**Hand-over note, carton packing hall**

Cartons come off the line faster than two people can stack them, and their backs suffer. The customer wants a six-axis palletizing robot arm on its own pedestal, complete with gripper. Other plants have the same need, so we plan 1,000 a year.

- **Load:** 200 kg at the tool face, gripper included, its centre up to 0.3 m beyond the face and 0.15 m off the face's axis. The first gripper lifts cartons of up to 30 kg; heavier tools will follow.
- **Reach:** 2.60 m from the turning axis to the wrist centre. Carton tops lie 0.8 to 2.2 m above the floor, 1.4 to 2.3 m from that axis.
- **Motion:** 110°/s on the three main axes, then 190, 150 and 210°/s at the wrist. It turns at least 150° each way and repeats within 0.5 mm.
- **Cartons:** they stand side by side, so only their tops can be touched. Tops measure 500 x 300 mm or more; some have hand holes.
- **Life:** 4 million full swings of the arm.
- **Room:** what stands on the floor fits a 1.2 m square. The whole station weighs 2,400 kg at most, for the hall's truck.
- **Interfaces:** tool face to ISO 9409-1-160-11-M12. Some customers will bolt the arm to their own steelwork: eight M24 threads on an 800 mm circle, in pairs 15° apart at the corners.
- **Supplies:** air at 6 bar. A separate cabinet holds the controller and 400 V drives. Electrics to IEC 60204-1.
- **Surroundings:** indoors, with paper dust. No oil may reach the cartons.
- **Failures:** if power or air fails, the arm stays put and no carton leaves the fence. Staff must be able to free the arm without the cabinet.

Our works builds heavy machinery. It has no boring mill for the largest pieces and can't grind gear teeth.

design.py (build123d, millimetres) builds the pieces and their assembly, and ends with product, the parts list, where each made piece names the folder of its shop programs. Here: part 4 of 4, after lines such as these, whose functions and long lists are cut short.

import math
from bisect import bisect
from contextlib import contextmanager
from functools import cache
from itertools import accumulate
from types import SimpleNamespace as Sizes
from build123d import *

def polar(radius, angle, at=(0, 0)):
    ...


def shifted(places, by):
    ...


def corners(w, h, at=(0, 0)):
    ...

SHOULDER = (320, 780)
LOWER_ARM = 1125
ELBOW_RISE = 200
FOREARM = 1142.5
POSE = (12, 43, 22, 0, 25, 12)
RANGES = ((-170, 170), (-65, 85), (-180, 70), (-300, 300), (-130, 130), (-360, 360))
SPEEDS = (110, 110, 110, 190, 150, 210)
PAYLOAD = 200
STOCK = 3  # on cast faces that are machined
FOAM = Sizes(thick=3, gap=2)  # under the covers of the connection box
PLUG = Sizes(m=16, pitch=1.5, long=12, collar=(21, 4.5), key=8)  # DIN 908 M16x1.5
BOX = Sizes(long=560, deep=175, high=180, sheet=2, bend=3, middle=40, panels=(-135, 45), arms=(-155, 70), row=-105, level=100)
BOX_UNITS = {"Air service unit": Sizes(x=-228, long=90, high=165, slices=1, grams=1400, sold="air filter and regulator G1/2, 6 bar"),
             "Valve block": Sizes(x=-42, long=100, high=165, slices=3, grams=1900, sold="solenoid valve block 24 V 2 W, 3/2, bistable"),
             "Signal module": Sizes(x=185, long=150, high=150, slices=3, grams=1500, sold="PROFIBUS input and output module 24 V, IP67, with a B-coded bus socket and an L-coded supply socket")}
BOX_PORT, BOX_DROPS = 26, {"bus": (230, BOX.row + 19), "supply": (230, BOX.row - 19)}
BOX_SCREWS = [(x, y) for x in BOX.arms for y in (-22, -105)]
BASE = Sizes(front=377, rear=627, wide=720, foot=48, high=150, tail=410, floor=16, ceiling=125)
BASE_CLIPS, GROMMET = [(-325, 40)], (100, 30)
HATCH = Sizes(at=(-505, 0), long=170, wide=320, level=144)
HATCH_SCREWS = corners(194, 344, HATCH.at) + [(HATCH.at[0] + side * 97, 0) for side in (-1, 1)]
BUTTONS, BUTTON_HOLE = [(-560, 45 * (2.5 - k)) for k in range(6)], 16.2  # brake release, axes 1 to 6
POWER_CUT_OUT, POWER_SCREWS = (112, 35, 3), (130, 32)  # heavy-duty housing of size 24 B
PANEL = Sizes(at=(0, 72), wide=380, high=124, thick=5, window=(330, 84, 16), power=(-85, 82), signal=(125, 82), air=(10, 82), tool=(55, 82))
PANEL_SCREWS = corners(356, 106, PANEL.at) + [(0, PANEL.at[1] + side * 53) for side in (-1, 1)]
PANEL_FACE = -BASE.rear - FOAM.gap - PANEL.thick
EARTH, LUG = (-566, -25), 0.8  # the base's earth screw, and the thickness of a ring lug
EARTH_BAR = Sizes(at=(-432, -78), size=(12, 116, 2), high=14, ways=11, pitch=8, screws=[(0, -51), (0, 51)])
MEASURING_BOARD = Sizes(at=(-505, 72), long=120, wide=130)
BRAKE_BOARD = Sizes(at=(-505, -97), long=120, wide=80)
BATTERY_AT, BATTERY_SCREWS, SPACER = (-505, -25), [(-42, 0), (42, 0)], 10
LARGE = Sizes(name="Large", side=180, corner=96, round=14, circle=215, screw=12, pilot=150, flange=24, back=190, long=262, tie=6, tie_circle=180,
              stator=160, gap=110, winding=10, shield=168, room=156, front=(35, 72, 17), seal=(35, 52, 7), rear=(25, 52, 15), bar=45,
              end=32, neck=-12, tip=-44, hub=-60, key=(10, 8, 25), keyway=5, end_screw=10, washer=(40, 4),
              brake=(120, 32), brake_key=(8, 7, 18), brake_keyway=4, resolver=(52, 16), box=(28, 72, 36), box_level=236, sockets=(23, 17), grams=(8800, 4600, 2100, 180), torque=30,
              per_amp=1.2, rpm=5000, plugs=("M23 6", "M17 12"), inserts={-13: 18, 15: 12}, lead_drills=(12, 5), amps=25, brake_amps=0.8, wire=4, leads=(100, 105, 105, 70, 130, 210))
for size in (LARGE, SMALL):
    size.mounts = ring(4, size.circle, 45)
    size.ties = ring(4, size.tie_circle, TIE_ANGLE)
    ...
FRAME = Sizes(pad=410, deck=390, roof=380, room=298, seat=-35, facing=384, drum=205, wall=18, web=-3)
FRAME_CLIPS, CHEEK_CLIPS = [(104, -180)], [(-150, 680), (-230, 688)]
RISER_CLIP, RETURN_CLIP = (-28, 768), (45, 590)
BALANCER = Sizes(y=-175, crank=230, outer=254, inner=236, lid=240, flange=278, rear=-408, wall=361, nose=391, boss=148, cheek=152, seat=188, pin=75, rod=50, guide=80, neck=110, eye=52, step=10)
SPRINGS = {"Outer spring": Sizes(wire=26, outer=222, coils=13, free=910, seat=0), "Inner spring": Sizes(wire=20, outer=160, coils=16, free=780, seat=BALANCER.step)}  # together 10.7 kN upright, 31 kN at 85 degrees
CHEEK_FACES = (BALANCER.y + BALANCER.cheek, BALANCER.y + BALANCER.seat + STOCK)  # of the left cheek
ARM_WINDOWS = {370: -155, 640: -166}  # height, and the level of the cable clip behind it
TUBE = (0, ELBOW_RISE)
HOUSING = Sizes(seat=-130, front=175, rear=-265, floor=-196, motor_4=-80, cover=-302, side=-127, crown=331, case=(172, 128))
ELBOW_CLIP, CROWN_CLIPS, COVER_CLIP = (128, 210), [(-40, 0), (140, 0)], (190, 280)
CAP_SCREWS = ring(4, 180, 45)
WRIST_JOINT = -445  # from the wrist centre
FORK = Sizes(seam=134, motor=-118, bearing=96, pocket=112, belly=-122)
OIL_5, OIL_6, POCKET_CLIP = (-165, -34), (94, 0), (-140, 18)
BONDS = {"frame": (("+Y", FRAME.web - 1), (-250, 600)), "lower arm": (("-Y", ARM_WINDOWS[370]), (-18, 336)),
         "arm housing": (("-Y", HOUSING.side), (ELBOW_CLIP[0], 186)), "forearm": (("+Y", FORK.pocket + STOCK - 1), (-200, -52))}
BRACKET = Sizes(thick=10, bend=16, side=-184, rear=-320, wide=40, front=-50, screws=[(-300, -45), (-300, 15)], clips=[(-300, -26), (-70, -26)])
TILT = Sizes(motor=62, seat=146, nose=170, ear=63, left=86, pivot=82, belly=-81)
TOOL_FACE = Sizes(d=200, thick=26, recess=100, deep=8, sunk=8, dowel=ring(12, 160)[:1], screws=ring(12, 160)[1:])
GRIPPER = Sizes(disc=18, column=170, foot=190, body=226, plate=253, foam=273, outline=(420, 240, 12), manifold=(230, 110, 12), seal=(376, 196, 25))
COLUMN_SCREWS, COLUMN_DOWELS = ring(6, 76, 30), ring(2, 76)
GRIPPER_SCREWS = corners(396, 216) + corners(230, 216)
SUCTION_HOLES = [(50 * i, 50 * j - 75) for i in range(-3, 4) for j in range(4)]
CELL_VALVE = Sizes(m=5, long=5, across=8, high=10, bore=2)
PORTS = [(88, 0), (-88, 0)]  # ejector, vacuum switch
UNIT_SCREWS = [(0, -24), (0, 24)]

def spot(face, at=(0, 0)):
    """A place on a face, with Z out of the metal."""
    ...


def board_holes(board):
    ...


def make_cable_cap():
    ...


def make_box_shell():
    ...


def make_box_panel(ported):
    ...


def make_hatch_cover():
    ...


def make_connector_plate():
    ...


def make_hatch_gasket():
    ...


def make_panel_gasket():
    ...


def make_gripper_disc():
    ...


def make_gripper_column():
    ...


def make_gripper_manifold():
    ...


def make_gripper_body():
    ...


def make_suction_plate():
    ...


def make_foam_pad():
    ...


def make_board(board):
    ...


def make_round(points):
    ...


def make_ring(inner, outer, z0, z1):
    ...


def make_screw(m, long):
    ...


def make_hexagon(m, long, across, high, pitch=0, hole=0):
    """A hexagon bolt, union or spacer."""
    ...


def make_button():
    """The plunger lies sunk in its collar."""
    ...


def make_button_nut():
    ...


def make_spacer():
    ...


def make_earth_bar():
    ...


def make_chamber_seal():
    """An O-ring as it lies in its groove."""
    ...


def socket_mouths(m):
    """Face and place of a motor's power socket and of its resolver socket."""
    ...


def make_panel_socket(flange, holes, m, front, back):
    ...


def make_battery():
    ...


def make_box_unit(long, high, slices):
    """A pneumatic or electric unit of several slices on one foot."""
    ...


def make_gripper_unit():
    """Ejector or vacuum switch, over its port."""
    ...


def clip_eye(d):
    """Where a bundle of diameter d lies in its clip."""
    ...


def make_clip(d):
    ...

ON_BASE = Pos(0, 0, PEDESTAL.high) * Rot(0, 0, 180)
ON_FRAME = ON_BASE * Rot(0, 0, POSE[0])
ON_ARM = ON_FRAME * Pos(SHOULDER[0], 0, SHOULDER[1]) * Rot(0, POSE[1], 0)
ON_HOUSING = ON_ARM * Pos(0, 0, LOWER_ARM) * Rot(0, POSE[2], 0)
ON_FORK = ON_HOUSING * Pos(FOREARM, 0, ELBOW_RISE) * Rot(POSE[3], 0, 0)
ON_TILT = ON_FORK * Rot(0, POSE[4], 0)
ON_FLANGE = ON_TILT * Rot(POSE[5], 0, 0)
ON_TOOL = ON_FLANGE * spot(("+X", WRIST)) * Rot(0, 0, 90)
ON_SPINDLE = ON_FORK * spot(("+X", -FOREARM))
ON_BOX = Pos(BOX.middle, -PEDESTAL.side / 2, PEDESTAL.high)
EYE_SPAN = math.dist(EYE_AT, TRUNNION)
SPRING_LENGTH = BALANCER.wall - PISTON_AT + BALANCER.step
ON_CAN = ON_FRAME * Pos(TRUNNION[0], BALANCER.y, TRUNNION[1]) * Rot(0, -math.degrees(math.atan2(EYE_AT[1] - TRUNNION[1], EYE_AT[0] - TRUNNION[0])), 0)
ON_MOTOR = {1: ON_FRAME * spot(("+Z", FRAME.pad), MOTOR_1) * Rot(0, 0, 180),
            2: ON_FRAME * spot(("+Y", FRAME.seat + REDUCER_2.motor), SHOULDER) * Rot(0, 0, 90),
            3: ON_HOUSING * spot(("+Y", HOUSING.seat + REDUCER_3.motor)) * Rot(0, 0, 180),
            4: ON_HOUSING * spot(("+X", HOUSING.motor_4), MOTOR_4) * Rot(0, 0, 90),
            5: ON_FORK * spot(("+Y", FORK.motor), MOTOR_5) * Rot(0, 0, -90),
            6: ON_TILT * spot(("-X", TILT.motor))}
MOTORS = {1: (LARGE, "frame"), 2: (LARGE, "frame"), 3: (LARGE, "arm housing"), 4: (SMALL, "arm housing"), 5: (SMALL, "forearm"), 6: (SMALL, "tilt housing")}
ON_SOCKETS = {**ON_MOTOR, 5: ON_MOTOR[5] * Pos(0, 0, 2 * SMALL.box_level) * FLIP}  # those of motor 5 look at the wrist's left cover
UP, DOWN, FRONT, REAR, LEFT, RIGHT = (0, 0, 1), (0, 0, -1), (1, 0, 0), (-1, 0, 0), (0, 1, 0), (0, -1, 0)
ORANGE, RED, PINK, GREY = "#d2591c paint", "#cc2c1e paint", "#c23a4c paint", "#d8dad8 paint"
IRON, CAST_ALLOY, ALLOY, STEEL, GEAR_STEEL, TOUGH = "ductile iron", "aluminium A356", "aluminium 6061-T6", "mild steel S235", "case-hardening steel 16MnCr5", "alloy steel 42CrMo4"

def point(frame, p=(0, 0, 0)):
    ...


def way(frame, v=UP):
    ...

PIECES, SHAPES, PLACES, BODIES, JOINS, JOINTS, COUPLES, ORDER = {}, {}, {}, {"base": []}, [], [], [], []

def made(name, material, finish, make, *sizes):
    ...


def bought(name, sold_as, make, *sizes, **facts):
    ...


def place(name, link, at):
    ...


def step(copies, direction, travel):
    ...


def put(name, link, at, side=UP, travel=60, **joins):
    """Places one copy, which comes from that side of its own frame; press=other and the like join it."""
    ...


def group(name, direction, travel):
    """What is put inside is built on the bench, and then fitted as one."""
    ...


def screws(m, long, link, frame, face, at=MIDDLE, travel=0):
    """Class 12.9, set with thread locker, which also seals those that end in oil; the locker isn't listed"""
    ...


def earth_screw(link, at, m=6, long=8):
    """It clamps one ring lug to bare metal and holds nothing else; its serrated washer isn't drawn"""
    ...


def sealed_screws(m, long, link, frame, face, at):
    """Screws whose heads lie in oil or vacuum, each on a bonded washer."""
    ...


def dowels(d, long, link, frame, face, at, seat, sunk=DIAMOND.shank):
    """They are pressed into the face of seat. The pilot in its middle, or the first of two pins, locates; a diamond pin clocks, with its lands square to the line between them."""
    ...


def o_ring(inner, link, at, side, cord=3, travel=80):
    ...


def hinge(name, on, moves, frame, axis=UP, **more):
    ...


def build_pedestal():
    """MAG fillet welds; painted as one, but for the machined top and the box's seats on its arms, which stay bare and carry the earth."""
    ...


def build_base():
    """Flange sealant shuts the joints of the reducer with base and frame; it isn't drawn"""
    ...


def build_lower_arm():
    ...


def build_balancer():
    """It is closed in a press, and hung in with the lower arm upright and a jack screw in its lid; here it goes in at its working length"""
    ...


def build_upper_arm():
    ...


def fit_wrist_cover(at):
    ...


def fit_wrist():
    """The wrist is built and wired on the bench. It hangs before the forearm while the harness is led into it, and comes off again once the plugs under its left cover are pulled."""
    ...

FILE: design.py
def build_gripper():
    on, g = ON_TOOL, GRIPPER
    dowels(12, 24, "flange", on, ("+Z", 0), TOOL_FACE.dowel, "Tool flange-1", 13)
    with group("gripper adapter", way(on), 60):
        column = put(made("Gripper column", ALLOY, PINK, make_gripper_column), "flange", on)
        dowels(8, 24, "flange", on, ("-Z", g.disc), COLUMN_DOWELS, column)
        dowels(8, 40, "flange", on, ("+Z", g.column), COLUMN_DOWELS, column, 13)
        put(made("Gripper disc", ALLOY, "aluminium", make_gripper_disc), "flange", on, DOWN)
        screws(8, 30, "flange", on, ("-Z", 4), COLUMN_SCREWS)
    screws(12, 30, "flange", on, ("+Z", g.disc - 8), TOOL_FACE.screws[::2])
    with group("manifold", way(on), 60):
        put(made("Gripper manifold", ALLOY, "black paint", make_gripper_manifold), "flange", on)
        # In a stop or a power cut the bistable valve leaves the ejector running, and the carton stays on. If the air fails, the non-return valve and the cells' valves
        # hold it only until the board has leaked 0.8 l, about 2 s: time for the vacuum switch to stop the arm, so that the carton drops inside the fence and isn't thrown.
        units = {"Ejector": "multi-stage vacuum ejector 6 bar, 340 l/min, with filter, silencer and non-return valve", "Vacuum switch": "vacuum switch 24 V PNP with normally closed vent valve, filter, and terminals behind a conduit gland"}
        for at, (name, sold) in zip(PORTS, units.items()):
            o_ring(12, "flange", on * Pos(*at, g.column + 0.8), DOWN, 2)
            put(bought(name, sold, make_gripper_unit, finish="black plastic", grams=250), "flange", on * spot(("-Z", g.column), at))
            screws(5, 50, "flange", on, ("-Z", g.column - 40), shifted(UNIT_SCREWS, at))
    for at in PORTS:
        o_ring(12, "flange", on * Pos(*at, g.foot - 0.8), UP, 2)
    put(made("Gripper body", ALLOY, PINK, make_gripper_body), "flange", on)
    sealed_screws(8, 50, "flange", on, ("+Z", g.body - 22), COLUMN_SCREWS)
    put(bought("Chamber seal", "O-ring 347x3 NBR", make_chamber_seal, finish="black rubber", material="rubber NBR"), "flange", on * Pos(0, 0, g.body - 1.15))
    with group("suction plate", way(on), 60):
        plate = put(made("Suction plate", ALLOY, "aluminium", make_suction_plate), "flange", on)
        v = CELL_VALVE
        valve = bought("Cell valve", "vacuum check valve M5 with ball and strainer, shuts when its cell is uncovered", make_hexagon, v.m, v.long, v.across, v.high, 0, v.bore, finish="aluminium", grams=2)
        step([place(valve, "flange", on * spot(("-Z", g.body), p)) for p in SUCTION_HOLES], way(on, DOWN), 20)
    screws(8, 50, "flange", on, ("-Z", g.foot), GRIPPER_SCREWS)
    put(made("Foam pad", "foam", "black rubber", make_foam_pad), "flange", on * Pos(0, 0, g.plate), glue=plate)


def build_box():
    with group("equipment box", way(ON_BOX, RIGHT), 250):
        shell = put(made("Box shell", "steel DC01", GREY, make_box_shell), "base", ON_BOX)
        for x in (-BOX.long / 2, *BOX.panels):  # TIG tacks
            put(made("Box panel" if x in BOX.panels else "Box end", "steel DC01", GREY, make_box_panel, x in BOX.panels), "base", ON_BOX * spot(("+X", x), (-BOX.sheet, BOX.sheet)), REAR, 200, weld=shell)
    for k, x in enumerate(BOX.panels, 1):
        bush = bought("Cable bush", f"push-in cable bush for a {BOX_PORT} mm hole", make_round, [(11, -1), (BOX_PORT / 2, -1), (BOX_PORT / 2, BOX.sheet), (15, BOX.sheet), (15, 4), (11, 4)], finish="black rubber", material="rubber EPDM")
        put(bush, "base", ON_BOX * spot(("+X", x), (BOX.row, BOX.level)), UP, 20, press=f"Box panel-{k}")
    for u in BOX_UNITS.values():
        put(bush, "base", ON_BOX * spot(("-Y", 0), (u.x, BOX.level)), UP, 20, press=shell)
    screws(6, 8, "base", ON_BOX, ("+Z", BOX.sheet), BOX_SCREWS)  # on unpainted seats; their serrated washers, which carry the box's earth, aren't drawn
    for name, u in BOX_UNITS.items():
        put(bought(name, u.sold, make_box_unit, u.long, u.high, u.slices, finish="black plastic", grams=u.grams), "base", ON_BOX * Pos(u.x, BOX.row, BOX.sheet), RIGHT, 200)
        screws(5, 10, "base", ON_BOX, ("-Z", 0), shifted(UNIT_SCREWS, (u.x, BOX.row)))


def build_connection_box():
    """Boards, battery and sockets in the tail of the base"""
    on, level = ON_BASE, BASE.floor + SPACER
    spacer = bought("Spacer", "hexagon spacer M3x10, male and female", make_spacer, finish="brass", grams=2)
    for name, board in (("Measuring board", MEASURING_BOARD), ("Brake release board", BRAKE_BOARD)):
        holes = shifted(board_holes(board), board.at)
        step([place(spacer, "base", on * Pos(*p, BASE.floor)) for p in holes], way(on), 150)
        put(made(name, "FR4", "green", make_board, board), "base", on * Pos(*board.at, level), UP, 150)
        screws(3, 6, "base", on, ("+Z", level + 1.6), holes)
    put(bought("Battery", "lithium battery pack 7.2 V 2.6 Ah, primary, with fuse, in its holder", make_battery, finish="blue plastic", grams=70), "base", on * Pos(*BATTERY_AT, BASE.floor), UP, 150)
    screws(4, 10, "base", on, ("+Z", BASE.floor + 4), shifted(BATTERY_SCREWS, BATTERY_AT))
    earth_screw("base", on * Pos(*EARTH, BASE.floor))
    bar = bought("Earth bar", f"brass earth bar, {EARTH_BAR.ways} screw terminals to 10 mm2", make_earth_bar, finish="brass", grams=130)
    put(bar, "base", on * Pos(*EARTH_BAR.at, BASE.floor), UP, 150)
    screws(6, 20, "base", on, ("+Z", BASE.floor + EARTH_BAR.high), shifted(EARTH_BAR.screws, EARTH_BAR.at), 150)
    outside = PANEL_FACE
    put(made("Panel gasket", "foam", "black rubber", make_panel_gasket), "base", on * spot(("+X", -BASE.rear - FOAM.thick)), DOWN)
    put(made("Connector plate", STEEL, "zinc steel", make_connector_plate), "base", on * spot(("+X", outside)), DOWN)
    screws(6, 16, "base", on, ("-X", outside), PANEL_SCREWS)
    sockets = (("Power socket", "modular heavy-duty bulkhead connector 24 B, 690 V, 9 poles of 40 A and 18 of 16 A, brakes in a module of their own, leading PE contacts on the frame", PANEL.power, (140, 44, 4), POWER_SCREWS, 4, (120, 42, 4), (110, 34, 3), 420),
               ("Signal socket", "M23 flange socket, 12 poles", PANEL.signal, (27, 27, 2), (20, 20), 3, 22, 19, 60))
    for name, sold, at, flange, holes, m, front, back, grams in sockets:
        put(bought(name, sold, make_panel_socket, flange, holes, m, front, back, finish="grey paint", grams=grams), "base", on * spot(("-X", outside), at))
        screws(m, 10, "base", on, ("-X", outside - 4), corners(*holes, at))
    put(bought("Air union", "push-in bulkhead union for 10 mm hose, M16x1.5", make_hexagon, 16, 14, 22, 16, PLUG.pitch, 8, finish="nickel", grams=45), "base", on * spot(("-X", outside), PANEL.air))
    put(bought("Tool socket", "M12 panel socket, 4 poles, M16x1.5", make_hexagon, 16, 12, 19, 14, PLUG.pitch, finish="nickel", grams=25), "base", on * spot(("-X", outside), PANEL.tool))


def close_covers():
    put(made("Hatch gasket", "foam", "black rubber", make_hatch_gasket), "base", ON_BASE * Pos(0, 0, HATCH.level))
    with group("hatch", way(ON_BASE), 60):
        put(made("Hatch cover", STEEL, ORANGE, make_hatch_cover), "base", ON_HATCH)
        for p in BUTTONS:
            put(bought("Brake button", "guarded momentary push button 16 mm, 24 V DC 3 A, IP67", make_button, finish="black plastic", grams=15), "base", ON_HATCH * Pos(*p, PANEL.thick), UP, 30)
            put(bought("Button nut", "panel nut M16x1", make_button_nut, finish="nickel", grams=3), "base", ON_HATCH * Pos(*p, -3), DOWN, 30)
    screws(6, 16, "base", ON_BASE, ("+Z", HATCH.level + FOAM.gap + PANEL.thick), HATCH_SCREWS)
    put(made("Cable cap", CAST_ALLOY, ORANGE, make_cable_cap), "arm housing", ON_CAP, UP, 120)
    screws(6, 16, "arm housing", ON_CAP, ("+Z", 8), CAP_SCREWS)
    fit_wrist_cover(ON_FORK)


ON_HATCH = ON_BASE * Pos(0, 0, HATCH.level + FOAM.gap)
ON_CAP = ON_HOUSING * spot(("-X", HOUSING.cover), TUBE)
LINKS = ("base", "frame", "lower arm", "arm housing", "forearm", "tilt housing", "flange")
AXES = ((ON_FRAME * Pos(0, 0, 260), UP), (ON_ARM * Pos(0, FRAME.seat, 0), LEFT), (ON_HOUSING * Pos(0, HOUSING.seat, 0), LEFT), (ON_SPINDLE, UP), (ON_TILT, LEFT), (ON_FLANGE * Pos(TILT.seat, 0, 0), FRONT))
# Rated and peak. The worst weight on axis 2 is 11,300 N m, of which the balancer leaves 5,750 at most to the drive; on axis 3 it is 3,800.
TORQUES = ((4400, 10400), (6300, 15000), (4900, 11800), (980, 2000), (980, 2400), (430, 1050))


def build_robot():
    """The ranges are the controller's; with the gripper's hoses on, it keeps axis 5 within 120 degrees and axis 6 within 220.
    Beyond them, axis 1 meets its stop pin, and axes 2, 3 and 5 their dampers."""
    for k, ((frame, axis), span) in enumerate(zip(AXES, RANGES)):
        hinge(f"axis {k + 1}", LINKS[k], LINKS[k + 1], frame, axis, range=[end - POSE[k] for end in span])
    for build in (build_pedestal, build_base, build_lower_arm, build_balancer, build_upper_arm, build_connection_box):
        build()
    fit_clips(*LINKS[:4])
    for build in (fit_wrist, build_gripper, close_covers, build_box):
        build()


def copies(name):
    return [SHAPES[name].moved(at) for at in PLACES[name]]


def motor_part(axis, part):
    return f"{MOTORS[axis][0].name} {part}-{(axis - 1) % 3 + 1}"


def reach(turn, radius, height, carton, roll=0):
    """Joint values that put the wrist centre there, with the gripper level."""
    out, up, fore = radius - SHOULDER[0], height - SHOULDER[1], math.hypot(FOREARM, ELBOW_RISE)
    span = math.hypot(out, up)
    lean = math.atan2(out, up) - math.acos((LOWER_ARM**2 + span**2 - fore**2) / (2 * LOWER_ARM * span))
    dip = math.atan2(LOWER_ARM * math.cos(lean) - up, out - LOWER_ARM * math.sin(lean)) + math.atan2(ELBOW_RISE, FOREARM)
    angles = (turn, math.degrees(lean), math.degrees(dip - lean), roll, 90 - math.degrees(dip), turn + carton)
    return {f"axis {k + 1}": round(angle - POSE[k], 1) for k, angle in enumerate(angles)}


# ---------------------------------------------------------------- wiring
SERIAL_NETS, BRAKE_NETS = ["+24V", "GND", "RS485A", "RS485B"], ["+24V", "LIFT", "GND", "GND"]
BUTTON_NETS = [net for axis in MOTORS for net in ("BUTTONS", f"BRAKE{axis}")]
POWER_PINS = {"Large": (1, 2, 6, 3, 4, 5), "Small": (1, 2, 3, 6, 4, 5)}  # U, V, W, earth, brake + and -. The leading earth contact is the third of M23 5+PE, and the sixth of M12 5+PE, M-coded
BRAKE_PINS, PE_TERMINALS = range(22, 26), 48  # in the base's power socket; its frame has an earth terminal at each end
COLOURS = ("white", "brown", "green", "yellow", "grey", "pink", "blue", "red")
TOOL_CORES = [["TOOL24V", "1", "1", "brown", 0.05], ["VENT", "2", "2", "white", 0.15], ["TOOL0V", "3", "3", "blue", 0.2], ["VACUUM", "4", "4", "black", 0.01]]
VALVE_CORES = [["GRIP", "4", "4", "black", 0.1], ["RELEASE", "2", "2", "white", 0.1], ["TOOL0V", "3", "3", "blue", 0.1]]
BUS_CORES = [["BUSA", "2", "2", "green", 0.01], ["BUSB", "4", "4", "red", 0.01], ["SCREEN", "5", "5", "bare", 0]]  # PROFIBUS, M12 B-coded
SUPPLY_CORES = [["TOOL24V", "1", "6", "brown", 0.2], ["TOOL0V", "2", "7", "white", 0.8], ["TOOL0V", "3", "8", "blue", 0.2], ["TOOL24V", "4", "9", "black", 0.8]]  # M12 L-coded: logic on 1 and 3, outputs on 4 and 2
# Clips: link, seat (the bundle runs along its X), diameter
CLIPS = {"base": ("base", ON_BASE * spot(("-Z", BASE.ceiling), BASE_CLIPS[0]), 32),
         "riser": ("frame", ON_FRAME * spot(("+Y", CHEEK_FACES[1]), RISER_CLIP) * Rot(0, 0, -90), 32),
         "return": ("frame", ON_FRAME * spot(("-Y", CHEEK_FACES[0]), RETURN_CLIP) * Rot(0, 0, 90), 25),
         "deck": ("frame", ON_FRAME * spot(("+Z", FRAME.deck), FRAME_CLIPS[0]) * Rot(0, 0, 115), 25),
         **{name: ("frame", ON_FRAME * spot(("+Y", FRAME.web), p), d) for name, p, d in zip(("cheek", "loop"), CHEEK_CLIPS, (17, 32))},
         **{name: ("lower arm", ON_ARM * spot(("-Y", level), (-20, z)) * Rot(0, 0, -90), 25) for name, (z, level) in zip(("arm low", "arm high"), ARM_WINDOWS.items())},
         "elbow": ("arm housing", ON_HOUSING * spot(("-Y", HOUSING.side), ELBOW_CLIP), 28),
         "crown": ("arm housing", ON_HOUSING * spot(("+Z", HOUSING.crown), CROWN_CLIPS[0]) * Rot(0, 0, 90), 19),
         "hose": ("arm housing", ON_HOUSING * spot(("+Z", HOUSING.crown), CROWN_CLIPS[1]) * Rot(0, 0, 200), 32),
         "cover": ("arm housing", ON_HOUSING * spot(("-X", HOUSING.cover), COVER_CLIP) * Rot(0, 0, 90), 17),
         "wrist": ("forearm", ON_FORK * spot(("+Y", FORK.pocket + STOCK), POCKET_CLIP), 7),
         **{name: ("forearm", ON_FORK * spot(("-Y", BRACKET.side - BRACKET.thick), p), 32) for name, p in zip(("fork", "pivot"), BRACKET.clips)}}
GROMMETS = {"axis 1": ("frame", ON_FRAME * Pos(0, 0, 364), 50), "axis 4": ("forearm", ON_FORK * spot(("-X", WRIST_JOINT + 24)), 13)}
COUPLERS = (-218, {"motor6": ("Mini-Fit 2x3", (123, -18)), "resolver6": ("Micro-Fit 2x5", (125, 2))})
LUG_WAYS = {"frame": (1, 0, 0.6), "lower arm": (-1, 0, 2), "arm housing": (-1, 0, -1), "forearm": REAR}
HOLDS, LUGS = {}, {}


def fit_grommet(name, seat):
    """That of axis 4 grips the harness; that of axis 1 only guides it, with 20 mm to spare.
    It is shut round the harness and squeezed into its seat; here it goes in first, at its fitted size"""
    link, at, d = GROMMETS[name]
    copy = put(bought(f"Grommet {d}", f"split cable grommet {GROMMET[0]} x {d}", make_ring, d, GROMMET[0], 0, GROMMET[1], finish="black rubber", material="rubber EPDM"), link, at, UP, 45, press=seat)
    HOLDS[name] = {"by": copy, "at": point(at, (0, 0, GROMMET[1] / 2)), "along": way(at)}


def fit_clips(*links):
    for name, (link, at, d) in CLIPS.items():
        if link not in links:
            continue
        clip = place(bought(f"Clip {d}", f"rubber-lined cable clip DIN 3016, {d} mm", make_clip, d, finish="black rubber", material="steel"), link, at)
        for copy in (clip, place(bought("Screw M8x12", "ISO4762 M8x12", make_screw, 8, 12), link, at * Pos(0, 0, 2))):
            if name == "base":  # through the hatch
                ORDER.append({"put": [copy], "path": [[0, 0, -40], [140, 0, 0], [0, 0, 150]]})
            else:
                step([copy], way(at), 220 if link == "lower arm" else 60)
        HOLDS[name] = {"by": clip, "at": point(at, clip_eye(d)), "along": way(at, FRONT)}
    for link, frame in (("frame", ON_FRAME), ("lower arm", ON_ARM), ("arm housing", ON_HOUSING), ("forearm", ON_FORK)):
        if link in links:
            at = frame * spot(*BONDS[link])
            LUGS[link] = lug(earth_screw(link, at, 6, 10 if link == "forearm" else 8), at, way(frame, LUG_WAYS[link]))


def lug(screw, at, out, m=6):
    return {"on": screw, "by": f"ring M{m}", "at": point(at), "out": out, "row": way(at)}


def resolver_nets(axis):
    """Excitation, sine, cosine, and the motor's link in the chain of thermistors."""
    return ["EXCA", "EXCB", f"SIN{axis}", "VREF", f"COS{axis}", "VREF", f"PTC{axis - 1}", f"PTC{axis}"]


def end(on, by, at, **more):
    return {"on": on, "by": by, "at": point(at), "out": way(at), "row": way(at, FRONT), **more}


def run(start, length, frame, points, stop, cover=None):
    return {"via": [start, length, *(point(frame, p) for p in points), stop], **({"cover": cover} if cover else {})}


def harness(name, after, ends, runs, wires=(), cables=(), **breakouts):
    holds = {k: hold for k, hold in HOLDS.items() if any(k in r["via"] for r in runs)}
    return {"name": name, "after": after, "ends": ends, "holds": {**holds, **breakouts}, "runs": runs, "wires": list(wires), "cables": list(cables)}


def hose(start, stop):
    return {"kind": "PU hose 10x8 black", "d": 10, "from": start, "to": stop}


def tool_cable(start, stop):
    return {"kind": "4x0.25 robot cable", "from": start, "to": stop, "cores": TOOL_CORES}


def motor_cores(axis):
    """Net, section, colour and current of each wire in a motor's power plug."""
    m = MOTORS[axis][0]
    return [(f"U{axis}", m.wire, "black", m.amps), (f"V{axis}", m.wire, "brown", m.amps), (f"W{axis}", m.wire, "grey", m.amps), ("PE", m.wire, "green-yellow", 0),
            (f"BRAKE{axis}", 0.75, "red", m.brake_amps), ("GND", 0.75, "blue", m.brake_amps)]


def power_pins(axis, plug):
    return [f"{plug}.{pin}" for pin in POWER_PINS[MOTORS[axis][0].name]]


def motor_wires(axis, starts, stop):
    """Single wires, which bear more twist than a cable. The brake's lie beside the phases, so they too are insulated for 600 V."""
    return [[net, start, pin, f"{size} mm2 {colour} PTFE flex 600 V", amps] for start, pin, (net, size, colour, amps) in zip(starts, power_pins(axis, stop), motor_cores(axis))]


def resolver_cable(axis, start, stop):
    """Four twisted pairs. The screen's drain wire takes pin 9 of every plug, and the board bonds it to the base; the motor's plug also clamps the screen in its metal shell."""
    cores = [[net, str(k), str(k), colour, 0.05] for k, (net, colour) in enumerate(zip(resolver_nets(axis), COLOURS), 1)]
    return {"kind": "8x0.14 screened robot cable", "from": start, "to": stop, "cores": [*cores, ["SCREEN", "9", "9", "bare", 0]]}


def motor_plugs(axis, **more):
    m = MOTORS[axis][0]
    return {f"{name}{axis}": end(motor_part(axis, "socket box"), plug, ON_SOCKETS[axis] * spot(*mouth), **more) for name, plug, mouth in zip(("motor", "resolver"), m.plugs, socket_mouths(m))}


def wrist_couplers(look, **more):
    """Halves of the two plug pairs of motor 6, which lie beside motor 5 under the wrist's left cover"""
    return {name: {**end("Wrist fork-1", plug, ON_FORK * spot((look, COUPLERS[0]), at)), **{k: v.format(name) for k, v in more.items()}} for name, (plug, at) in COUPLERS[1].items()}

def arm_harness():
    """From the base's sockets through the joints to motors 1 to 5, the wrist's couplers and the gripper."""
    inside, units = PANEL_FACE + 14, ("-Z", GRIPPER.column - 40)
    ends = {"power": end("Connector plate-1", "heavy-duty 27", ON_BASE * spot(("+X", inside), PANEL.power), drawn="Power socket-1", amps=40, mm2=6, fitted_in_place=True),
            "air": end("Air union-1", "fitting", ON_BASE * spot(("+X", inside), PANEL.air)),
            "tool": end("Tool socket-1", "solder", ON_BASE * spot(("+X", inside - 2), PANEL.tool)),
            **{name: end("Power socket-1", "ferrule", ON_BASE * spot(("+X", inside), shifted([PANEL.power], (y, 0))[0])) for name, y in (("PE to base", PE_TERMINALS), ("PE to bar", -PE_TERMINALS))},
            "earth": lug("Earth screw-1", ON_BASE * Pos(*EARTH, BASE.floor), way(ON_BASE, (-1, -2, 0))),
            "bar": end("Earth bar-1", "ferrule", ON_BASE * Pos(*EARTH_BAR.at, BASE.floor) * spot(("+X", EARTH_BAR.size[0] / 2), (0, EARTH_BAR.high / 2)), pitch=EARTH_BAR.pitch),
            **{f"{link} bond": {**LUGS[link], **({"after": "@wrist"} if link == "forearm" else {})} for link in BONDS},
            "feed": {"board": "Brake release board-1", "ref": "J1"},
            "brakes": {"board": "Brake release board-1", "ref": "J2"},
            "ejector": end("Ejector-1", "fitting", ON_TOOL * spot(units, PORTS[0]), after="Foam pad-1"),
            "switch": end("Vacuum switch-1", "screw", ON_TOOL * spot(units, PORTS[1]), pitch=2.5, after="Foam pad-1"),
            **{name: plug for axis in (1, 2, 3, 4) for name, plug in motor_plugs(axis).items()},
            **motor_plugs(5, row=way(ON_FORK, FRONT), exit=way(ON_FORK, DOWN), after="@wrist"),
            **wrist_couplers("-X", mates="Wrist.to {}", after="@wrist")}
    wires = [[net, f"power.{pin}", f"feed.{k}", f"0.75 mm2 {colour} PTFE 600 V", amps]
             for k, (pin, net, colour, amps) in enumerate(zip(BRAKE_PINS, BRAKE_NETS, ("red", "orange", "blue", "blue"), (0.8, 3.9, 2, 2)), 1)]
    # Protective bonding to IEC 60204-1: no link relies on a bearing. The tilt housing is bonded through motor 6, which is screwed to it
    bonds = [("PE to base", "earth"), ("PE to bar", "bar.1"), *((f"bar.{k}", f"{link} bond") for k, link in enumerate(BONDS, len(MOTORS) + 2))]
    wires += [["PE", start, stop, f"{LARGE.wire} mm2 green-yellow PTFE flex 600 V", 0] for start, stop in bonds]
    cables = [hose("air", "ejector"), tool_cable("tool", "switch")]
    for axis in MOTORS:
        ends[f"count{axis}"] = {"board": "Measuring board-1", "ref": f"J{axis + 2}", "keyed": "numbered sleeves and stepped lengths"}
        starts = [*(f"power.{3 * axis - k}" for k in (2, 1, 0)), f"bar.{axis + 1}", f"brakes.{axis}", f"brakes.{axis + 6}"]
        wires += motor_wires(axis, starts, f"motor{axis}")
        cables.append(resolver_cable(axis, f"count{axis}", f"resolver{axis}"))
    runs = [run("power", 245, ON_BASE, [], "tails", "sleeve"),
            run("tails", 76, ON_BASE, [], "base", "sleeve"),
            run("power", 125, ON_BASE, [], "feed"),
            run("PE to base", 95, ON_BASE, [], "earth"),
            run("PE to bar", 300, ON_BASE, [(-520, -150, 80), (-410, -130, 60)], "bar"),
            run("bar", 175, ON_BASE, [], "base"),
            run("brakes", 165, ON_BASE, [], "tails", "sleeve"),
            run("air", 305, ON_BASE, [], "base"),
            run("tool", 310, ON_BASE, [], "base"),
            *(run(f"count{axis}", length, ON_BASE, [], "base") for axis, length in zip(MOTORS, (247, 250, 255, 260, 267, 275))),
            # Axis 1 twists the loose bundle over the 650 mm from the base's floor to the top of the left cheek: 260 degrees a metre
            run("base", 1130, ON_BASE, [(-210, 10, 75), (-90, -10, 60), (5, 0, 130), (0, 0, 280), (0, 0, 400), (-2, 30, 520), (0, 42, 600)], "riser", "braid"),
            run("riser", 400, ON_FRAME, [(-5, 45, 850), (-55, 60, 870), (-85, 55, 790), (-85, 35, 700)], "cheek", "sleeve"),
            run("cheek", 270, ON_FRAME, [(-200, 50, 655), (-240, 120, 650), (-220, 180, 646)], "motor1", "sleeve"),
            run("cheek", 225, ON_FRAME, [(-195, 45, 655), (-220, 100, 650), (-200, 155, 646)], "resolver1"),
            run("cheek", 82, ON_FRAME, [], "loop", "sleeve"),
            run("cheek", 115, ON_FRAME, [], "frame bond"),
            run("loop", 1150, ON_FRAME, [(-310, 110, 680), (-240, 270, 660), (-110, 410, 570), (20, 480, 450), (150, 475, 360), (260, 405, 340), (310, 335, 410)], "shoulder", "conduit 23"),
            run("shoulder", 95, ON_FRAME, [], "motor2", "sleeve"),
            run("shoulder", 110, ON_FRAME, [], "resolver2"),
            run("riser", 440, ON_FRAME, [(0, 48, 830), (4, 15, 878), (10, -40, 868), (15, -52, 800), (20, -42, 680)], "return", "sleeve"),
            run("return", 280, ON_FRAME, [(25, -60, 490), (55, -125, 425)], "deck", "sleeve"),
            run("deck", 950, ON_FRAME, [(135, -295, 445), (190, -375, 570), (260, -370, 715), (330, -290, 800), (440, -215, 910)], "arm low", "sleeve"),
            run("arm low", 275, ON_ARM, [], "arm high", "sleeve"),
            run("arm low", 140, ON_ARM, [(-8, -178, 402), (-42, -180, 390), (-38, -168, 364)], "lower arm bond"),
            {"via": ["arm high", 1140, *(point(ON_ARM, p) for p in ((0, -250, 830), (0, -265, 1010))),
                     *(point(ON_HOUSING, p) for p in ((10, -320, 5), (110, -360, 30), (240, -290, 90), (270, -180, 185))), "elbow"], "cover": "sleeve"},
            run("elbow", 335, ON_HOUSING, [(40, -145, 235), (-30, -120, 300), (-58, -60, 342)], "crown", "sleeve"),
            run("elbow", 140, ON_HOUSING, [(85, -142, 215), (88, -136, 172)], "arm housing bond"),
            run("crown", 310, ON_HOUSING, [(-55, 130, 330), (-10, 205, 280)], "motor4", "sleeve"),
            run("crown", 295, ON_HOUSING, [(-50, 120, 330), (0, 195, 280)], "resolver4"),
            run("crown", 470, ON_HOUSING, [(-100, 140, 365), (-210, 175, 380), (-300, 170, 365)], "cover", "sleeve"),
            run("cover", 410, ON_HOUSING, [(-325, 190, 120), (-280, 220, 10)], "motor3", "sleeve"),
            run("cover", 405, ON_HOUSING, [(-325, 190, 120), (-270, 220, 20)], "resolver3"),
            run("cover", 1278, ON_HOUSING, [(-345, 130, 215), (-352, 70, 200), (-300, 5, 200), (0, 0, 200), (500, 0, 200)], "axis 4", "sleeve"),
            run("axis 4", 135, ON_FORK, [(-385, 20, 0)], "cavity", "sleeve"),
            run("cavity", 140, ON_FORK, [(-345, 120, -5)], "motor5", "sleeve"),
            run("cavity", 125, ON_FORK, [(-345, 120, -5)], "resolver5"),
            run("cavity", 174, ON_FORK, [(-345, 122, -18), (-290, 124, -24)], "motor6", "sleeve"),
            run("cavity", 178, ON_FORK, [(-340, 134, 2), (-290, 138, 2)], "resolver6"),
            run("cavity", 200, ON_FORK, [(-345, 120, -35), (-290, 122, -50)], "forearm bond"),
            run("elbow", 450, ON_HOUSING, [(40, -165, 235), (10, -150, 320), (45, -80, 365)], "hose", "conduit 19"),
            run("hose", 1150, ON_FORK, [(-865, 40, 150), (-740, 130, 160), (-580, 200, 195), (-445, 150, 200), (-410, 5, 165), (-415, -120, 95), (-385, -195, 20)], "fork", "conduit 23"),
            run("fork", 232, ON_FORK, [], "pivot", "conduit 23"),
            # These two are cut for a whole turn of axis 6 each way; the conduit's stiffness holds them above the plate
            run("pivot", 1070, ON_TILT, [(110, -215, 10), (230, -190, 60), (300, -100, 130), (290, 40, 150), (250, 100, 60)], "ejector", "conduit 14"),
            run("pivot", 1080, ON_TILT, [(110, -215, -10), (230, -190, -60), (300, -100, -150), (290, 60, -190), (240, 120, -90)], "switch", "conduit 14")]
    return harness("Arm", HOLDS["cover"]["by"], ends, runs, wires, cables, tails={"at": point(ON_BASE, (-400, 2, 102)), "along": way(ON_BASE, FRONT)},
                   shoulder={"at": point(ON_FRAME, (SHOULDER[0], 319, 510)), "along": way(ON_FRAME)}, cavity={"at": point(ON_FORK, (-369, 88, 0)), "along": way(ON_FORK, LEFT)})


def wrist_harness():
    """The wires of motor 6, from the couplers through the bush in the wrist's pivot. Axis 5 twists the 80 mm that lie along it by up to 1,630 degrees a metre,
    so all are loose fine-stranded wires, which bear 2,100 or more: the power in a sleeve, the resolver's pairs in a tinned copper braid that lies on their drain wire"""
    ends = {**motor_plugs(6, after=motor_part(6, "socket box")), **{f"to {name}": plug for name, plug in wrist_couplers("+X", mates="Arm.{}").items()}}
    wires = motor_wires(6, power_pins(6, "to motor6"), "motor6")
    wires += [[net, f"to resolver6.{k}", f"resolver6.{k}", f"AWG26 {colour} PTFE flex", 0.05] for k, (net, colour) in enumerate(zip(resolver_nets(6), COLOURS), 1)]
    wires.append(["SCREEN", "to resolver6.9", "resolver6.9", "AWG26 bare flex", 0])
    runs = [run("to motor6", 75, ON_FORK, [], "wrist", "sleeve"),
            run("to resolver6", 71, ON_FORK, [], "wrist", "grey braid"),
            run("wrist", 285, ON_FORK, [(-45, 152, 8), (10, 120, 8), (-15, 75, 10)], "motor6", "sleeve"),
            run("wrist", 295, ON_FORK, [(-45, 152, -8), (10, 120, -8), (-15, 75, -10)], "resolver6", "grey braid")]
    return harness("Wrist", HOLDS["pivot"]["by"], ends, runs, wires)


def motor_leads(axis):
    """Winding and brake are crimped to their pins in the power socket's insert, thermistor and resolver to theirs in the signal socket's; each insert has its own hole.
    The earth contact goes to a lug in the cover, and the stator's core to another; both are screwed on with the cover held off"""
    (m, _), at, nets, cover = MOTORS[axis], ON_MOTOR[axis], resolver_nets(axis), motor_part(axis, "motor cover")
    power, signals = (end(cover, plug, ON_SOCKETS[axis] * spot(("-X", m.box_face - 3), (y, m.box_level)), drawn=motor_part(axis, "socket box"), fitted_in_place=True, keyed="fixed in the socket",
                          after=f"@motor cover {axis}") for plug, y in zip(m.plugs, m.inserts))
    holes = dict(zip(("winding", "thermistor"), m.lead_holes))
    ends = {**{lead: end(motor_part(axis, "stator"), "lead", at * Pos(*hole, m.shield_from - 8) * Rot(0, 0, 90)) for lead, hole in holes.items()},
            "brake": end(motor_part(axis, "brake magnet"), "lead", at * Pos(*polar(m.brake[0] / 2 - 8, -85), m.brake_to)),
            "resolver": end(motor_part(axis, "resolver stator"), "lead", at * Rot(0, 0, 25) * spot(("+X", m.resolver[0] / 2), (0, m.brake_to + 11)))}
    ways = [*((lead, f"{lead} pins") for lead in ends), ("earth pin", "case"), ("winding", "core")]
    runs = [run(start, length, at, [(*holes[start], m.brake_from + 12)] if start in holes else [], stop) for (start, stop), length in zip(ways, m.leads)]
    ends |= {"winding pins": power, "earth pin": power, "brake pins": power, "thermistor pins": signals, "resolver pins": signals, "case": LUGS["case", axis], "core": LUGS["core", axis]}
    *phases, earth, plus, minus = POWER_PINS[m.name]
    wires = [[net, f"winding.{k}", f"winding pins.{pin}", f"{size} mm2 {colour} PTFE 600 V", amps] for k, (pin, (net, size, colour, amps)) in enumerate(zip(phases, motor_cores(axis)), 1)]
    wires += [["PE", start, stop, f"{m.wire} mm2 green-yellow PTFE 600 V", 0] for start, stop in ((f"earth pin.{earth}", "case"), ("winding.4", "core"))]
    wires += [[net, f"brake.{k}", f"brake pins.{pin}", f"0.5 mm2 {colour} PTFE 600 V", m.brake_amps] for k, pin, net, colour in ((1, plus, f"BRAKE{axis}", "red"), (2, minus, "GND", "blue"))]
    wires += [[net, f"resolver.{k}", f"resolver pins.{k}", f"AWG26 {colour} PTFE", 0.05] for k, (net, colour) in enumerate(zip(nets[:6], COLOURS), 1)]
    wires += [[net, f"thermistor.{k}", f"thermistor pins.{k + 6}", "AWG26 white PTFE 600 V", 0.01] for k, net in enumerate(nets[6:], 1)]
    return harness(f"Motor {axis} leads", motor_part(axis, "resolver rotor"), ends, runs, wires)


def button_leads():
    """They are long enough to plug in with the hatch held open"""
    ends = {f"button{axis}": end(f"Brake button-{axis}", "solder", ON_HATCH * spot(("-Z", PANEL.thick - 24), p), pitch=6) for axis, p in zip(MOTORS, BUTTONS)}
    runs = [run("board", 260, ON_BASE, [(-480, -150, 90), (-420, -120, 112), (-450, -30, 122)], "loom", "sleeve"),
            *(run("loom", length, ON_BASE, [], name, "twisted") for name, length in zip(ends, (150, 110, 80, 80, 110, 150)))]
    wires = [[net, f"board.{k + 1}", f"button{k // 2 + 1}.{k % 2 + 1}", f"AWG22 {('red', 'white')[k % 2]} PTFE 600 V", 0.8] for k, net in enumerate(BUTTON_NETS)]
    return harness("Button leads", "@hatch", {**ends, "board": {"board": "Brake release board-1", "ref": "J3"}}, runs, wires, loom={"at": point(ON_BASE, (-495, 0, 122)), "along": way(ON_BASE, REAR)})


def base_leads():
    serial = {"socket": end("Signal socket-1", "solder", ON_BASE * spot(("+X", PANEL_FACE + 14), PANEL.signal)), "board": {"board": "Measuring board-1", "ref": "J1"}}
    battery = {"cells": end("Battery-1", "lead", ON_BASE * Pos(*BATTERY_AT, BASE.floor + 22)), "board": {"board": "Measuring board-1", "ref": "J2"}}
    return [harness("Serial link", "Tool socket-1", serial, [run("socket", 110, ON_BASE, [], "board", "twisted")],
                    [[net, f"socket.{k}", f"board.{k}", f"AWG24 {colour}", 0.2] for k, (net, colour) in enumerate(zip(SERIAL_NETS, COLOURS), 1)]),
            harness("Battery lead", "Tool socket-1", battery, [run("cells", 75, ON_BASE, [], "board")], [["VBAT", "cells.1", "board.1", "AWG24 red", 0.01], ["GND", "cells.2", "board.2", "AWG24 black", 0.01]])]


def box_leads():
    """Air and signals between the equipment box, the base and the cell."""
    outside, last = PANEL_FACE, "Signal module-1"
    air, valves, module = (f"{name}-1" for name in BOX_UNITS)

    def outlet(name, by, side):
        u = BOX_UNITS[name[:-2]]
        faces = {"left": (("-X", u.x - u.long / 2 + 2), (BOX.row, BOX.level)), "right": (("+X", u.x + u.long / 2 - 2), (BOX.row, BOX.level)),
                 "back": (("+Y", BOX.row + 58), (u.x, BOX.level)), **{drop: (("-Z", BOX.sheet), p) for drop, p in BOX_DROPS.items()}}
        return end(name, by, ON_BOX * spot(*faces[side]))

    def cell(x, y, z, out):
        return {"by": "open", "at": [x, y, z], "out": out}

    def lead(name, a, b, length, points, cable, cover=None):
        return harness(name, last, {"a": a, "b": b}, [run("a", length, Location(), points, "b", cover)], cables=[{**cable, "from": "a", "to": "b"}])

    ends = {"bus": {**outlet(module, "M12 5", "bus"), "keyed": "B-coded"}, "supply": {**outlet(module, "M12 power 4", "supply"), "keyed": "L-coded"}, "cell": cell(-20, -200, 560, RIGHT)}
    runs = [*(run(drop, length, Location(), [], "mouth") for drop, length in zip(BOX_DROPS, (76, 70))), run("mouth", 725, Location(), [(258, -468, 900), (166, -450, 739), (20, -400, 610)], "cell", "conduit 26")]
    cables = [{"kind": "2x0.34 screened cable", "from": "bus", "to": "cell", "cores": BUS_CORES}, {"kind": "4x0.75 cable", "from": "supply", "to": "cell", "cores": SUPPLY_CORES}]
    mouth = {"at": point(ON_BOX, (BOX_DROPS["bus"][0], BOX.row, -110)), "along": way(ON_BOX, DOWN)}
    return [lead("Plant air", outlet(air, "fitting", "back"), cell(420, 0, 700, RIGHT), 1275, [(-130, -345, 1215), (100, -345, 1225), (380, -300, 1170), (420, -200, 900)], hose("a", "b")),
            lead("Valve air", outlet(air, "fitting", "right"), outlet(valves, "fitting", "left"), 95, [], hose("a", "b")),
            lead("Gripper air", outlet(valves, "fitting", "back"), end("Air union-1", "fitting", ON_BASE * spot(("-X", outside - 16), PANEL.air)), 1150,
                 [(20, -350, 1235), (400, -290, 1220), (700, -210, 1230), (790, -80, 1220)], hose("a", "b")),
            lead("Valve cable", outlet(valves, "M8 4", "right"), outlet(module, "mould", "left"), 79, [], {"kind": "3x0.25 cable", "cores": VALVE_CORES}),
            lead("Gripper signals", outlet(module, "M12 4", "back"), end("Tool socket-1", "M12 4", ON_BASE * spot(("-X", outside - 14), PANEL.tool)), 780,
                 [(280, -320, 1210), (680, -225, 1215), (760, -120, 1215)], tool_cable("a", "b")),
            harness("Fieldbus and supply", last, ends, runs, cables=cables, mouth=mouth),
            lead("Signal floor cable", end("Signal socket-1", "M23 12", ON_BASE * spot(("-X", outside - 24), PANEL.signal)), cell(60, -200, 560, RIGHT), 1320,
                 [(800, -230, 1150), (620, -420, 970), (291, -440, 740), (100, -380, 590)], {"kind": "12x0.5 screened cable", "amps": 0.3})]


def harnesses():
    return [arm_harness(), wrist_harness(), button_leads(), *map(motor_leads, MOTORS), *base_leads(), *box_leads()]


if __name__ == "__main__":
    build_robot()
    assembly = Compound(children=[
        *copies("Floor plate"),  # Floor plate
        *copies("Leg"),  # Leg
        *copies("Rail"),  # Rail
        *copies("Gusset"),  # Gusset
        *copies("Top plate"),  # Top plate
        *copies("Box arm"),  # Box arm
        *copies("Guide sleeve"),  # Guide sleeve
        *copies("Blanking plug"),  # Blanking plug
        *copies("Base"),  # Base
        *copies("Reducer 1 case"),  # Reducer 1 case
        *copies("Reducer 1 carrier"),  # Reducer 1 carrier
        *copies("Reducer 1 centre gear"),  # Reducer 1 centre gear
        *copies("Screw M16x50"),  # Screw M16x50
        *copies("Dowel 20x60"),  # Dowel 20x60
        *copies("Stop block"),  # Stop block
        *copies("Screw M16x70"),  # Screw M16x70
        *copies("Centre wheel"),  # Centre wheel
        *copies("Screw M8x22"),  # Screw M8x22
        *copies("O-ring 115x3"),  # O-ring 115x3
        *copies("Oil plug"),  # Oil plug
        *copies("Diamond pin 12x24"),  # Diamond pin 12x24
        *copies("Frame"),  # Frame
        *copies("Cable tube"),  # Cable tube
        *copies("Grommet 50"),  # Grommet 50
        *copies("Stop pin"),  # Stop pin
        *copies("Set screw M10x30"),  # Set screw M10x30
        *copies("Screw M16x140"),  # Screw M16x140
        *copies("Washer M24"),  # Washer M24
        *copies("Bolt M24x100"),  # Bolt M24x100
        *copies("O-ring 145x2.5"),  # O-ring 145x2.5
        *copies("Large motor housing"),  # Large motor housing
        *copies("Large stator"),  # Large stator
        *copies("Large motor flange"),  # Large motor flange
        *copies("Screw M6x30"),  # Screw M6x30
        *copies("Bearing 6207 inner ring"),  # Bearing 6207 inner ring
        *copies("Bearing 6207 outer ring"),  # Bearing 6207 outer ring
        *copies("Large motor shaft"),  # Large motor shaft
        *copies("Large rotor"),  # Large rotor
        *copies("Bearing 6205 inner ring"),  # Bearing 6205 inner ring
        *copies("Bearing 6205 outer ring"),  # Bearing 6205 outer ring
        *copies("Large preload washer"),  # Large preload washer
        *copies("Large motor shield"),  # Large motor shield
        *copies("Key 8x7x18"),  # Key 8x7x18
        *copies("Large brake magnet"),  # Large brake magnet
        *copies("Large brake disc"),  # Large brake disc
        *copies("Screw M4x40"),  # Screw M4x40
        *copies("Large resolver stator"),  # Large resolver stator
        *copies("Large resolver rotor"),  # Large resolver rotor
        *copies("Large motor cover"),  # Large motor cover
        *copies("Earth screw M4x8"),  # Earth screw M4x8
        *copies("Screw M6x70"),  # Screw M6x70
        *copies("Large socket box"),  # Large socket box
        *copies("Screw M4x35"),  # Screw M4x35
        *copies("Lip seal 35x52x7"),  # Lip seal 35x52x7
        *copies("Key 10x8x25"),  # Key 10x8x25
        *copies("Pinion 1"),  # Pinion 1
        *copies("Large end washer"),  # Large end washer
        *copies("Screw M10x25"),  # Screw M10x25
        *copies("Screw M12x40"),  # Screw M12x40
        *copies("Reducer 2 case"),  # Reducer 2 case
        *copies("Reducer 2 carrier"),  # Reducer 2 carrier
        *copies("Reducer 2 input gear"),  # Reducer 2 input gear
        *copies("O-ring 317x3"),  # O-ring 317x3
        *copies("Screw M12x50"),  # Screw M12x50
        *copies("Crush cup 2"),  # Crush cup 2
        *copies("Damper"),  # Damper
        *copies("Damper rod"),  # Damper rod
        *copies("Lower arm"),  # Lower arm
        *copies("Screw M16x55"),  # Screw M16x55
        *copies("Balancer can"),  # Balancer can
        *copies("Rod guide"),  # Rod guide
        *copies("Screw M8x30"),  # Screw M8x30
        *copies("Grease nipple"),  # Grease nipple
        *copies("Rod wiper"),  # Rod wiper
        *copies("Spring seat"),  # Spring seat
        *copies("Outer spring"),  # Outer spring
        *copies("Inner spring"),  # Inner spring
        *copies("Pull rod"),  # Pull rod
        *copies("Stud M24x80"),  # Stud M24x80
        *copies("Lock washer"),  # Lock washer
        *copies("Rod eye"),  # Rod eye
        *copies("Piston"),  # Piston
        *copies("Bolt M24x65"),  # Bolt M24x65
        *copies("Balancer lid"),  # Balancer lid
        *copies("Breather"),  # Breather
        *copies("Bearing 21308 inner ring"),  # Bearing 21308 inner ring
        *copies("Bearing 21308 outer ring"),  # Bearing 21308 outer ring
        *copies("O-ring 85x3"),  # O-ring 85x3
        *copies("Eye cover"),  # Eye cover
        *copies("Lip seal 50x68x8"),  # Lip seal 50x68x8
        *copies("Bearing GE40 inner ring"),  # Bearing GE40 inner ring
        *copies("Bearing GE40 outer ring"),  # Bearing GE40 outer ring
        *copies("Trunnion pin"),  # Trunnion pin
        *copies("Screw M8x25"),  # Screw M8x25
        *copies("Eye shaft"),  # Eye shaft
        *copies("Eye sleeve"),  # Eye sleeve
        *copies("Screw M12x25"),  # Screw M12x25
        *copies("Arm housing"),  # Arm housing
        *copies("Crush cup 3"),  # Crush cup 3
        *copies("Screw M10x100"),  # Screw M10x100
        *copies("Reducer 3 case"),  # Reducer 3 case
        *copies("Reducer 3 carrier"),  # Reducer 3 carrier
        *copies("Reducer 3 input gear"),  # Reducer 3 input gear
        *copies("O-ring 257x3"),  # O-ring 257x3
        *copies("Screw M10x45"),  # Screw M10x45
        *copies("Screw M12x45"),  # Screw M12x45
        *copies("Bearing 32930 inner ring"),  # Bearing 32930 inner ring
        *copies("Bearing 32930 outer ring"),  # Bearing 32930 outer ring
        *copies("Lip seal 200x230x15"),  # Lip seal 200x230x15
        *copies("Forearm"),  # Forearm
        *copies("Spindle"),  # Spindle
        *copies("Sealing washer M12"),  # Sealing washer M12
        *copies("Bearing 32926 inner ring"),  # Bearing 32926 inner ring
        *copies("Bearing 32926 outer ring"),  # Bearing 32926 outer ring
        *copies("Key 32x18x50"),  # Key 32x18x50
        *copies("Eccentric ring"),  # Eccentric ring
        *copies("O-ring 173x2"),  # O-ring 173x2
        *copies("Reducer 4 case"),  # Reducer 4 case
        *copies("Reducer 4 output"),  # Reducer 4 output
        *copies("Reducer 4 input gear"),  # Reducer 4 input gear
        *copies("O-ring 161x3"),  # O-ring 161x3
        *copies("Spindle wheel"),  # Spindle wheel
        *copies("Preload nut"),  # Preload nut
        *copies("Pinion 4"),  # Pinion 4
        *copies("Screw M10x30"),  # Screw M10x30
        *copies("Set screw M5x6"),  # Set screw M5x6
        *copies("Dowel 8x24"),  # Dowel 8x24
        *copies("Diamond pin 8x24"),  # Diamond pin 8x24
        *copies("Gear gasket"),  # Gear gasket
        *copies("Gear cover"),  # Gear cover
        *copies("Screw M8x35"),  # Screw M8x35
        *copies("Lip seal 110x130x12"),  # Lip seal 110x130x12
        *copies("O-ring 95x2.5"),  # O-ring 95x2.5
        *copies("Small motor housing"),  # Small motor housing
        *copies("Small stator"),  # Small stator
        *copies("Small motor flange"),  # Small motor flange
        *copies("Screw M5x25"),  # Screw M5x25
        *copies("Bearing 6004 inner ring"),  # Bearing 6004 inner ring
        *copies("Bearing 6004 outer ring"),  # Bearing 6004 outer ring
        *copies("Small motor shaft"),  # Small motor shaft
        *copies("Small rotor"),  # Small rotor
        *copies("Bearing 6203 inner ring"),  # Bearing 6203 inner ring
        *copies("Bearing 6203 outer ring"),  # Bearing 6203 outer ring
        *copies("Small preload washer"),  # Small preload washer
        *copies("Small motor shield"),  # Small motor shield
        *copies("Key 5x5x16"),  # Key 5x5x16
        *copies("Small brake magnet"),  # Small brake magnet
        *copies("Small brake disc"),  # Small brake disc
        *copies("Small resolver stator"),  # Small resolver stator
        *copies("Small resolver rotor"),  # Small resolver rotor
        *copies("Small motor cover"),  # Small motor cover
        *copies("Screw M5x60"),  # Screw M5x60
        *copies("Small socket box"),  # Small socket box
        *copies("Screw M4x30"),  # Screw M4x30
        *copies("Lip seal 20x32x7"),  # Lip seal 20x32x7
        *copies("Key 6x6x18"),  # Key 6x6x18
        *copies("Spacer"),  # Spacer
        *copies("Measuring board"),  # Measuring board
        *copies("Screw M3x6"),  # Screw M3x6
        *copies("Brake release board"),  # Brake release board
        *copies("Battery"),  # Battery
        *copies("Screw M4x10"),  # Screw M4x10
        *copies("Earth screw"),  # Earth screw
        *copies("Earth bar"),  # Earth bar
        *copies("Screw M6x20"),  # Screw M6x20
        *copies("Panel gasket"),  # Panel gasket
        *copies("Connector plate"),  # Connector plate
        *copies("Screw M6x16"),  # Screw M6x16
        *copies("Power socket"),  # Power socket
        *copies("Signal socket"),  # Signal socket
        *copies("Screw M3x10"),  # Screw M3x10
        *copies("Air union"),  # Air union
        *copies("Tool socket"),  # Tool socket
        *copies("Clip 32"),  # Clip 32
        *copies("Screw M8x12"),  # Screw M8x12
        *copies("Clip 25"),  # Clip 25
        *copies("Clip 17"),  # Clip 17
        *copies("Clip 28"),  # Clip 28
        *copies("Clip 19"),  # Clip 19
        *copies("Wrist fork"),  # Wrist fork
        *copies("Grommet 13"),  # Grommet 13
        *copies("Upper damper 5"),  # Upper damper 5
        *copies("Lower damper 5"),  # Lower damper 5
        *copies("Screw M6x40"),  # Screw M6x40
        *copies("Tilt housing"),  # Tilt housing
        *copies("Reducer 6 case"),  # Reducer 6 case
        *copies("Reducer 6 carrier"),  # Reducer 6 carrier
        *copies("Reducer 6 input gear"),  # Reducer 6 input gear
        *copies("O-ring 123x3"),  # O-ring 123x3
        *copies("Tool flange"),  # Tool flange
        *copies("Screw M8x20"),  # Screw M8x20
        *copies("Reducer 5 case"),  # Reducer 5 case
        *copies("Reducer 5 carrier"),  # Reducer 5 carrier
        *copies("Reducer 5 input shaft"),  # Reducer 5 input shaft
        *copies("O-ring 155x3"),  # O-ring 155x3
        *copies("Bearing 61916 inner ring"),  # Bearing 61916 inner ring
        *copies("Bearing 61916 outer ring"),  # Bearing 61916 outer ring
        *copies("Wrist pivot"),  # Wrist pivot
        *copies("Screw M6x35"),  # Screw M6x35
        *copies("Sealing washer M10"),  # Sealing washer M10
        *copies("Screw M10x60"),  # Screw M10x60
        *copies("Pivot bush"),  # Pivot bush
        *copies("Wheel 5"),  # Wheel 5
        *copies("Small end washer"),  # Small end washer
        *copies("Idler axle"),  # Idler axle
        *copies("Idler"),  # Idler
        *copies("Bearing 6204 inner ring"),  # Bearing 6204 inner ring
        *copies("Bearing 6204 outer ring"),  # Bearing 6204 outer ring
        *copies("Screw M6x45"),  # Screw M6x45
        *copies("Pinion 5"),  # Pinion 5
        *copies("Wrist gasket"),  # Wrist gasket
        *copies("Wrist cover"),  # Wrist cover
        *copies("Drain plug"),  # Drain plug
        *copies("Hose bracket"),  # Hose bracket
        *copies("Clip 7"),  # Clip 7
        *copies("Earth screw M6x10"),  # Earth screw M6x10
        *copies("Gripper column"),  # Gripper column
        *copies("Dowel 8x40"),  # Dowel 8x40
        *copies("Diamond pin 8x40"),  # Diamond pin 8x40
        *copies("Gripper disc"),  # Gripper disc
        *copies("Screw M12x30"),  # Screw M12x30
        *copies("Gripper manifold"),  # Gripper manifold
        *copies("O-ring 12x2"),  # O-ring 12x2
        *copies("Ejector"),  # Ejector
        *copies("Screw M5x50"),  # Screw M5x50
        *copies("Vacuum switch"),  # Vacuum switch
        *copies("Gripper body"),  # Gripper body
        *copies("Sealing washer"),  # Sealing washer
        *copies("Screw M8x50"),  # Screw M8x50
        *copies("Chamber seal"),  # Chamber seal
        *copies("Suction plate"),  # Suction plate
        *copies("Cell valve"),  # Cell valve
        *copies("Foam pad"),  # Foam pad
        *copies("Hatch gasket"),  # Hatch gasket
        *copies("Hatch cover"),  # Hatch cover
        *copies("Brake button"),  # Brake button
        *copies("Button nut"),  # Button nut
        *copies("Cable cap"),  # Cable cap
        *copies("Box shell"),  # Box shell
        *copies("Box end"),  # Box end
        *copies("Box panel"),  # Box panel
        *copies("Cable bush"),  # Cable bush
        *copies("Screw M6x8"),  # Screw M6x8
        *copies("Air service unit"),  # Air service unit
        *copies("Screw M5x10"),  # Screw M5x10
        *copies("Valve block"),  # Valve block
        *copies("Signal module"),  # Signal module
    ])
    product = {
        "name": "Six-axis palletizing robot on a pedestal",
        "yearly": 1000,
        "pieces": PIECES,
        "bodies": BODIES,
        "joins": JOINS,
        "joints": JOINTS,
        "couples": COUPLES,
        "loops": [{"between": ["rod", "lower arm"], "at": point(ON_CAN, (EYE_SPAN, 0, 0)), "axis": way(ON_CAN, LEFT)}],
        "springs": [{"copy": f"{name}-1", "from": ["can", point(ON_CAN, (BALANCER.wall - s.seat, 0, 0))], "to": ["rod", point(ON_CAN, (BALANCER.wall - SPRING_LENGTH + s.seat, 0, 0))]}
                    for name, s in SPRINGS.items()],
        "drives": [{"joint": f"axis {axis}", "by": [motor_part(axis, "stator"), motor_part(axis, "rotor")], "rated": rated, "peak": peak, "speed": speed, "brake": True}
                   for axis, (rated, peak), speed in zip(MOTORS, TORQUES, SPEEDS)],
        "tools": [{"on": "Tool flange-1", "at": point(ON_TOOL), "payload_kg": PAYLOAD}],
        # All rails come from the controller's cabinet, which holds the six drives, the stop buttons and the two contactors that cut drives and brakes.
        # Motors, 400 V three-phase: 25 A each on axes 1 to 3 and 6 A on 4 to 6 (61 A and 14 A for under a second), with at most 364 V of back EMF at the axes' top speeds;
        # power socket, arm harness (and wrist harness for axis 6), each motor's power plug.
        # Brakes, 24 V 3.9 A: power socket, brake release board J1 and J2, arm harness, pins 4 and 5 of each power plug. The buttons in the hatch hang on J3.
        # If the cabinet is dead, the release battery that comes with the arm takes the place of its plug: 24 V 2 Ah, on poles 22, 24 and 25 of the power socket only.
        # Measuring board, 24 V 0.3 A: signal socket, serial link; its 7.2 V battery keeps the turn counts. Resolvers and thermistors: J3 to J8, one screened cable each.
        # Earth: the power socket's frame, then the base and the earth bar; from the bar one wire to each motor's case, and one each to frame, lower arm, arm housing and fork.
        # Signal module, 24 V 1 A: supply cable, beside the fieldbus in one conduit. It drives the valve block by the valve cable, and reads the vacuum switch and works the vent valve through the tool socket.
        # Air, 6 bar: service unit, valve block, air union, arm harness, ejector.
        "harnesses": harnesses(),
        "order": ORDER,  # the gears are filled with oil last, through their plugs, which here go in early
        "show": [{"move": move, "seconds": seconds} for move, seconds in (
            (reach(12, 1700, 1150, 0), 0.8), (reach(-70, 1350, 1350, 90, 25), 1.2), (reach(-160, 1800, 900, 180), 1.3), (reach(-160, 1850, 250, 180), 0.8), (reach(-160, 1750, 1000, 180), 0.8),
            (reach(25, 2100, 800, 90), 2), (reach(25, 2150, 300, 90), 0.7), (dict.fromkeys(reach(0, 2000, 800, 0), 0), 0.9))],
        "tolerances": {"together": [["Base", "Stop block"]]},
        "stands": False,
        "mounted": ["Floor plate-1"],
        "carries": [{"on": ["Tool flange-1"], "newtons": round(9.81 * PAYLOAD)}],
        # 1,200 kg of robot; pedestal, equipment box and gripper are estimated at 770 kg
        "spec": {"grams": 1970000, "mates": [["Tool flange-1", "PCD 160"], ["Base-1", "PCD 800"]]},
    }
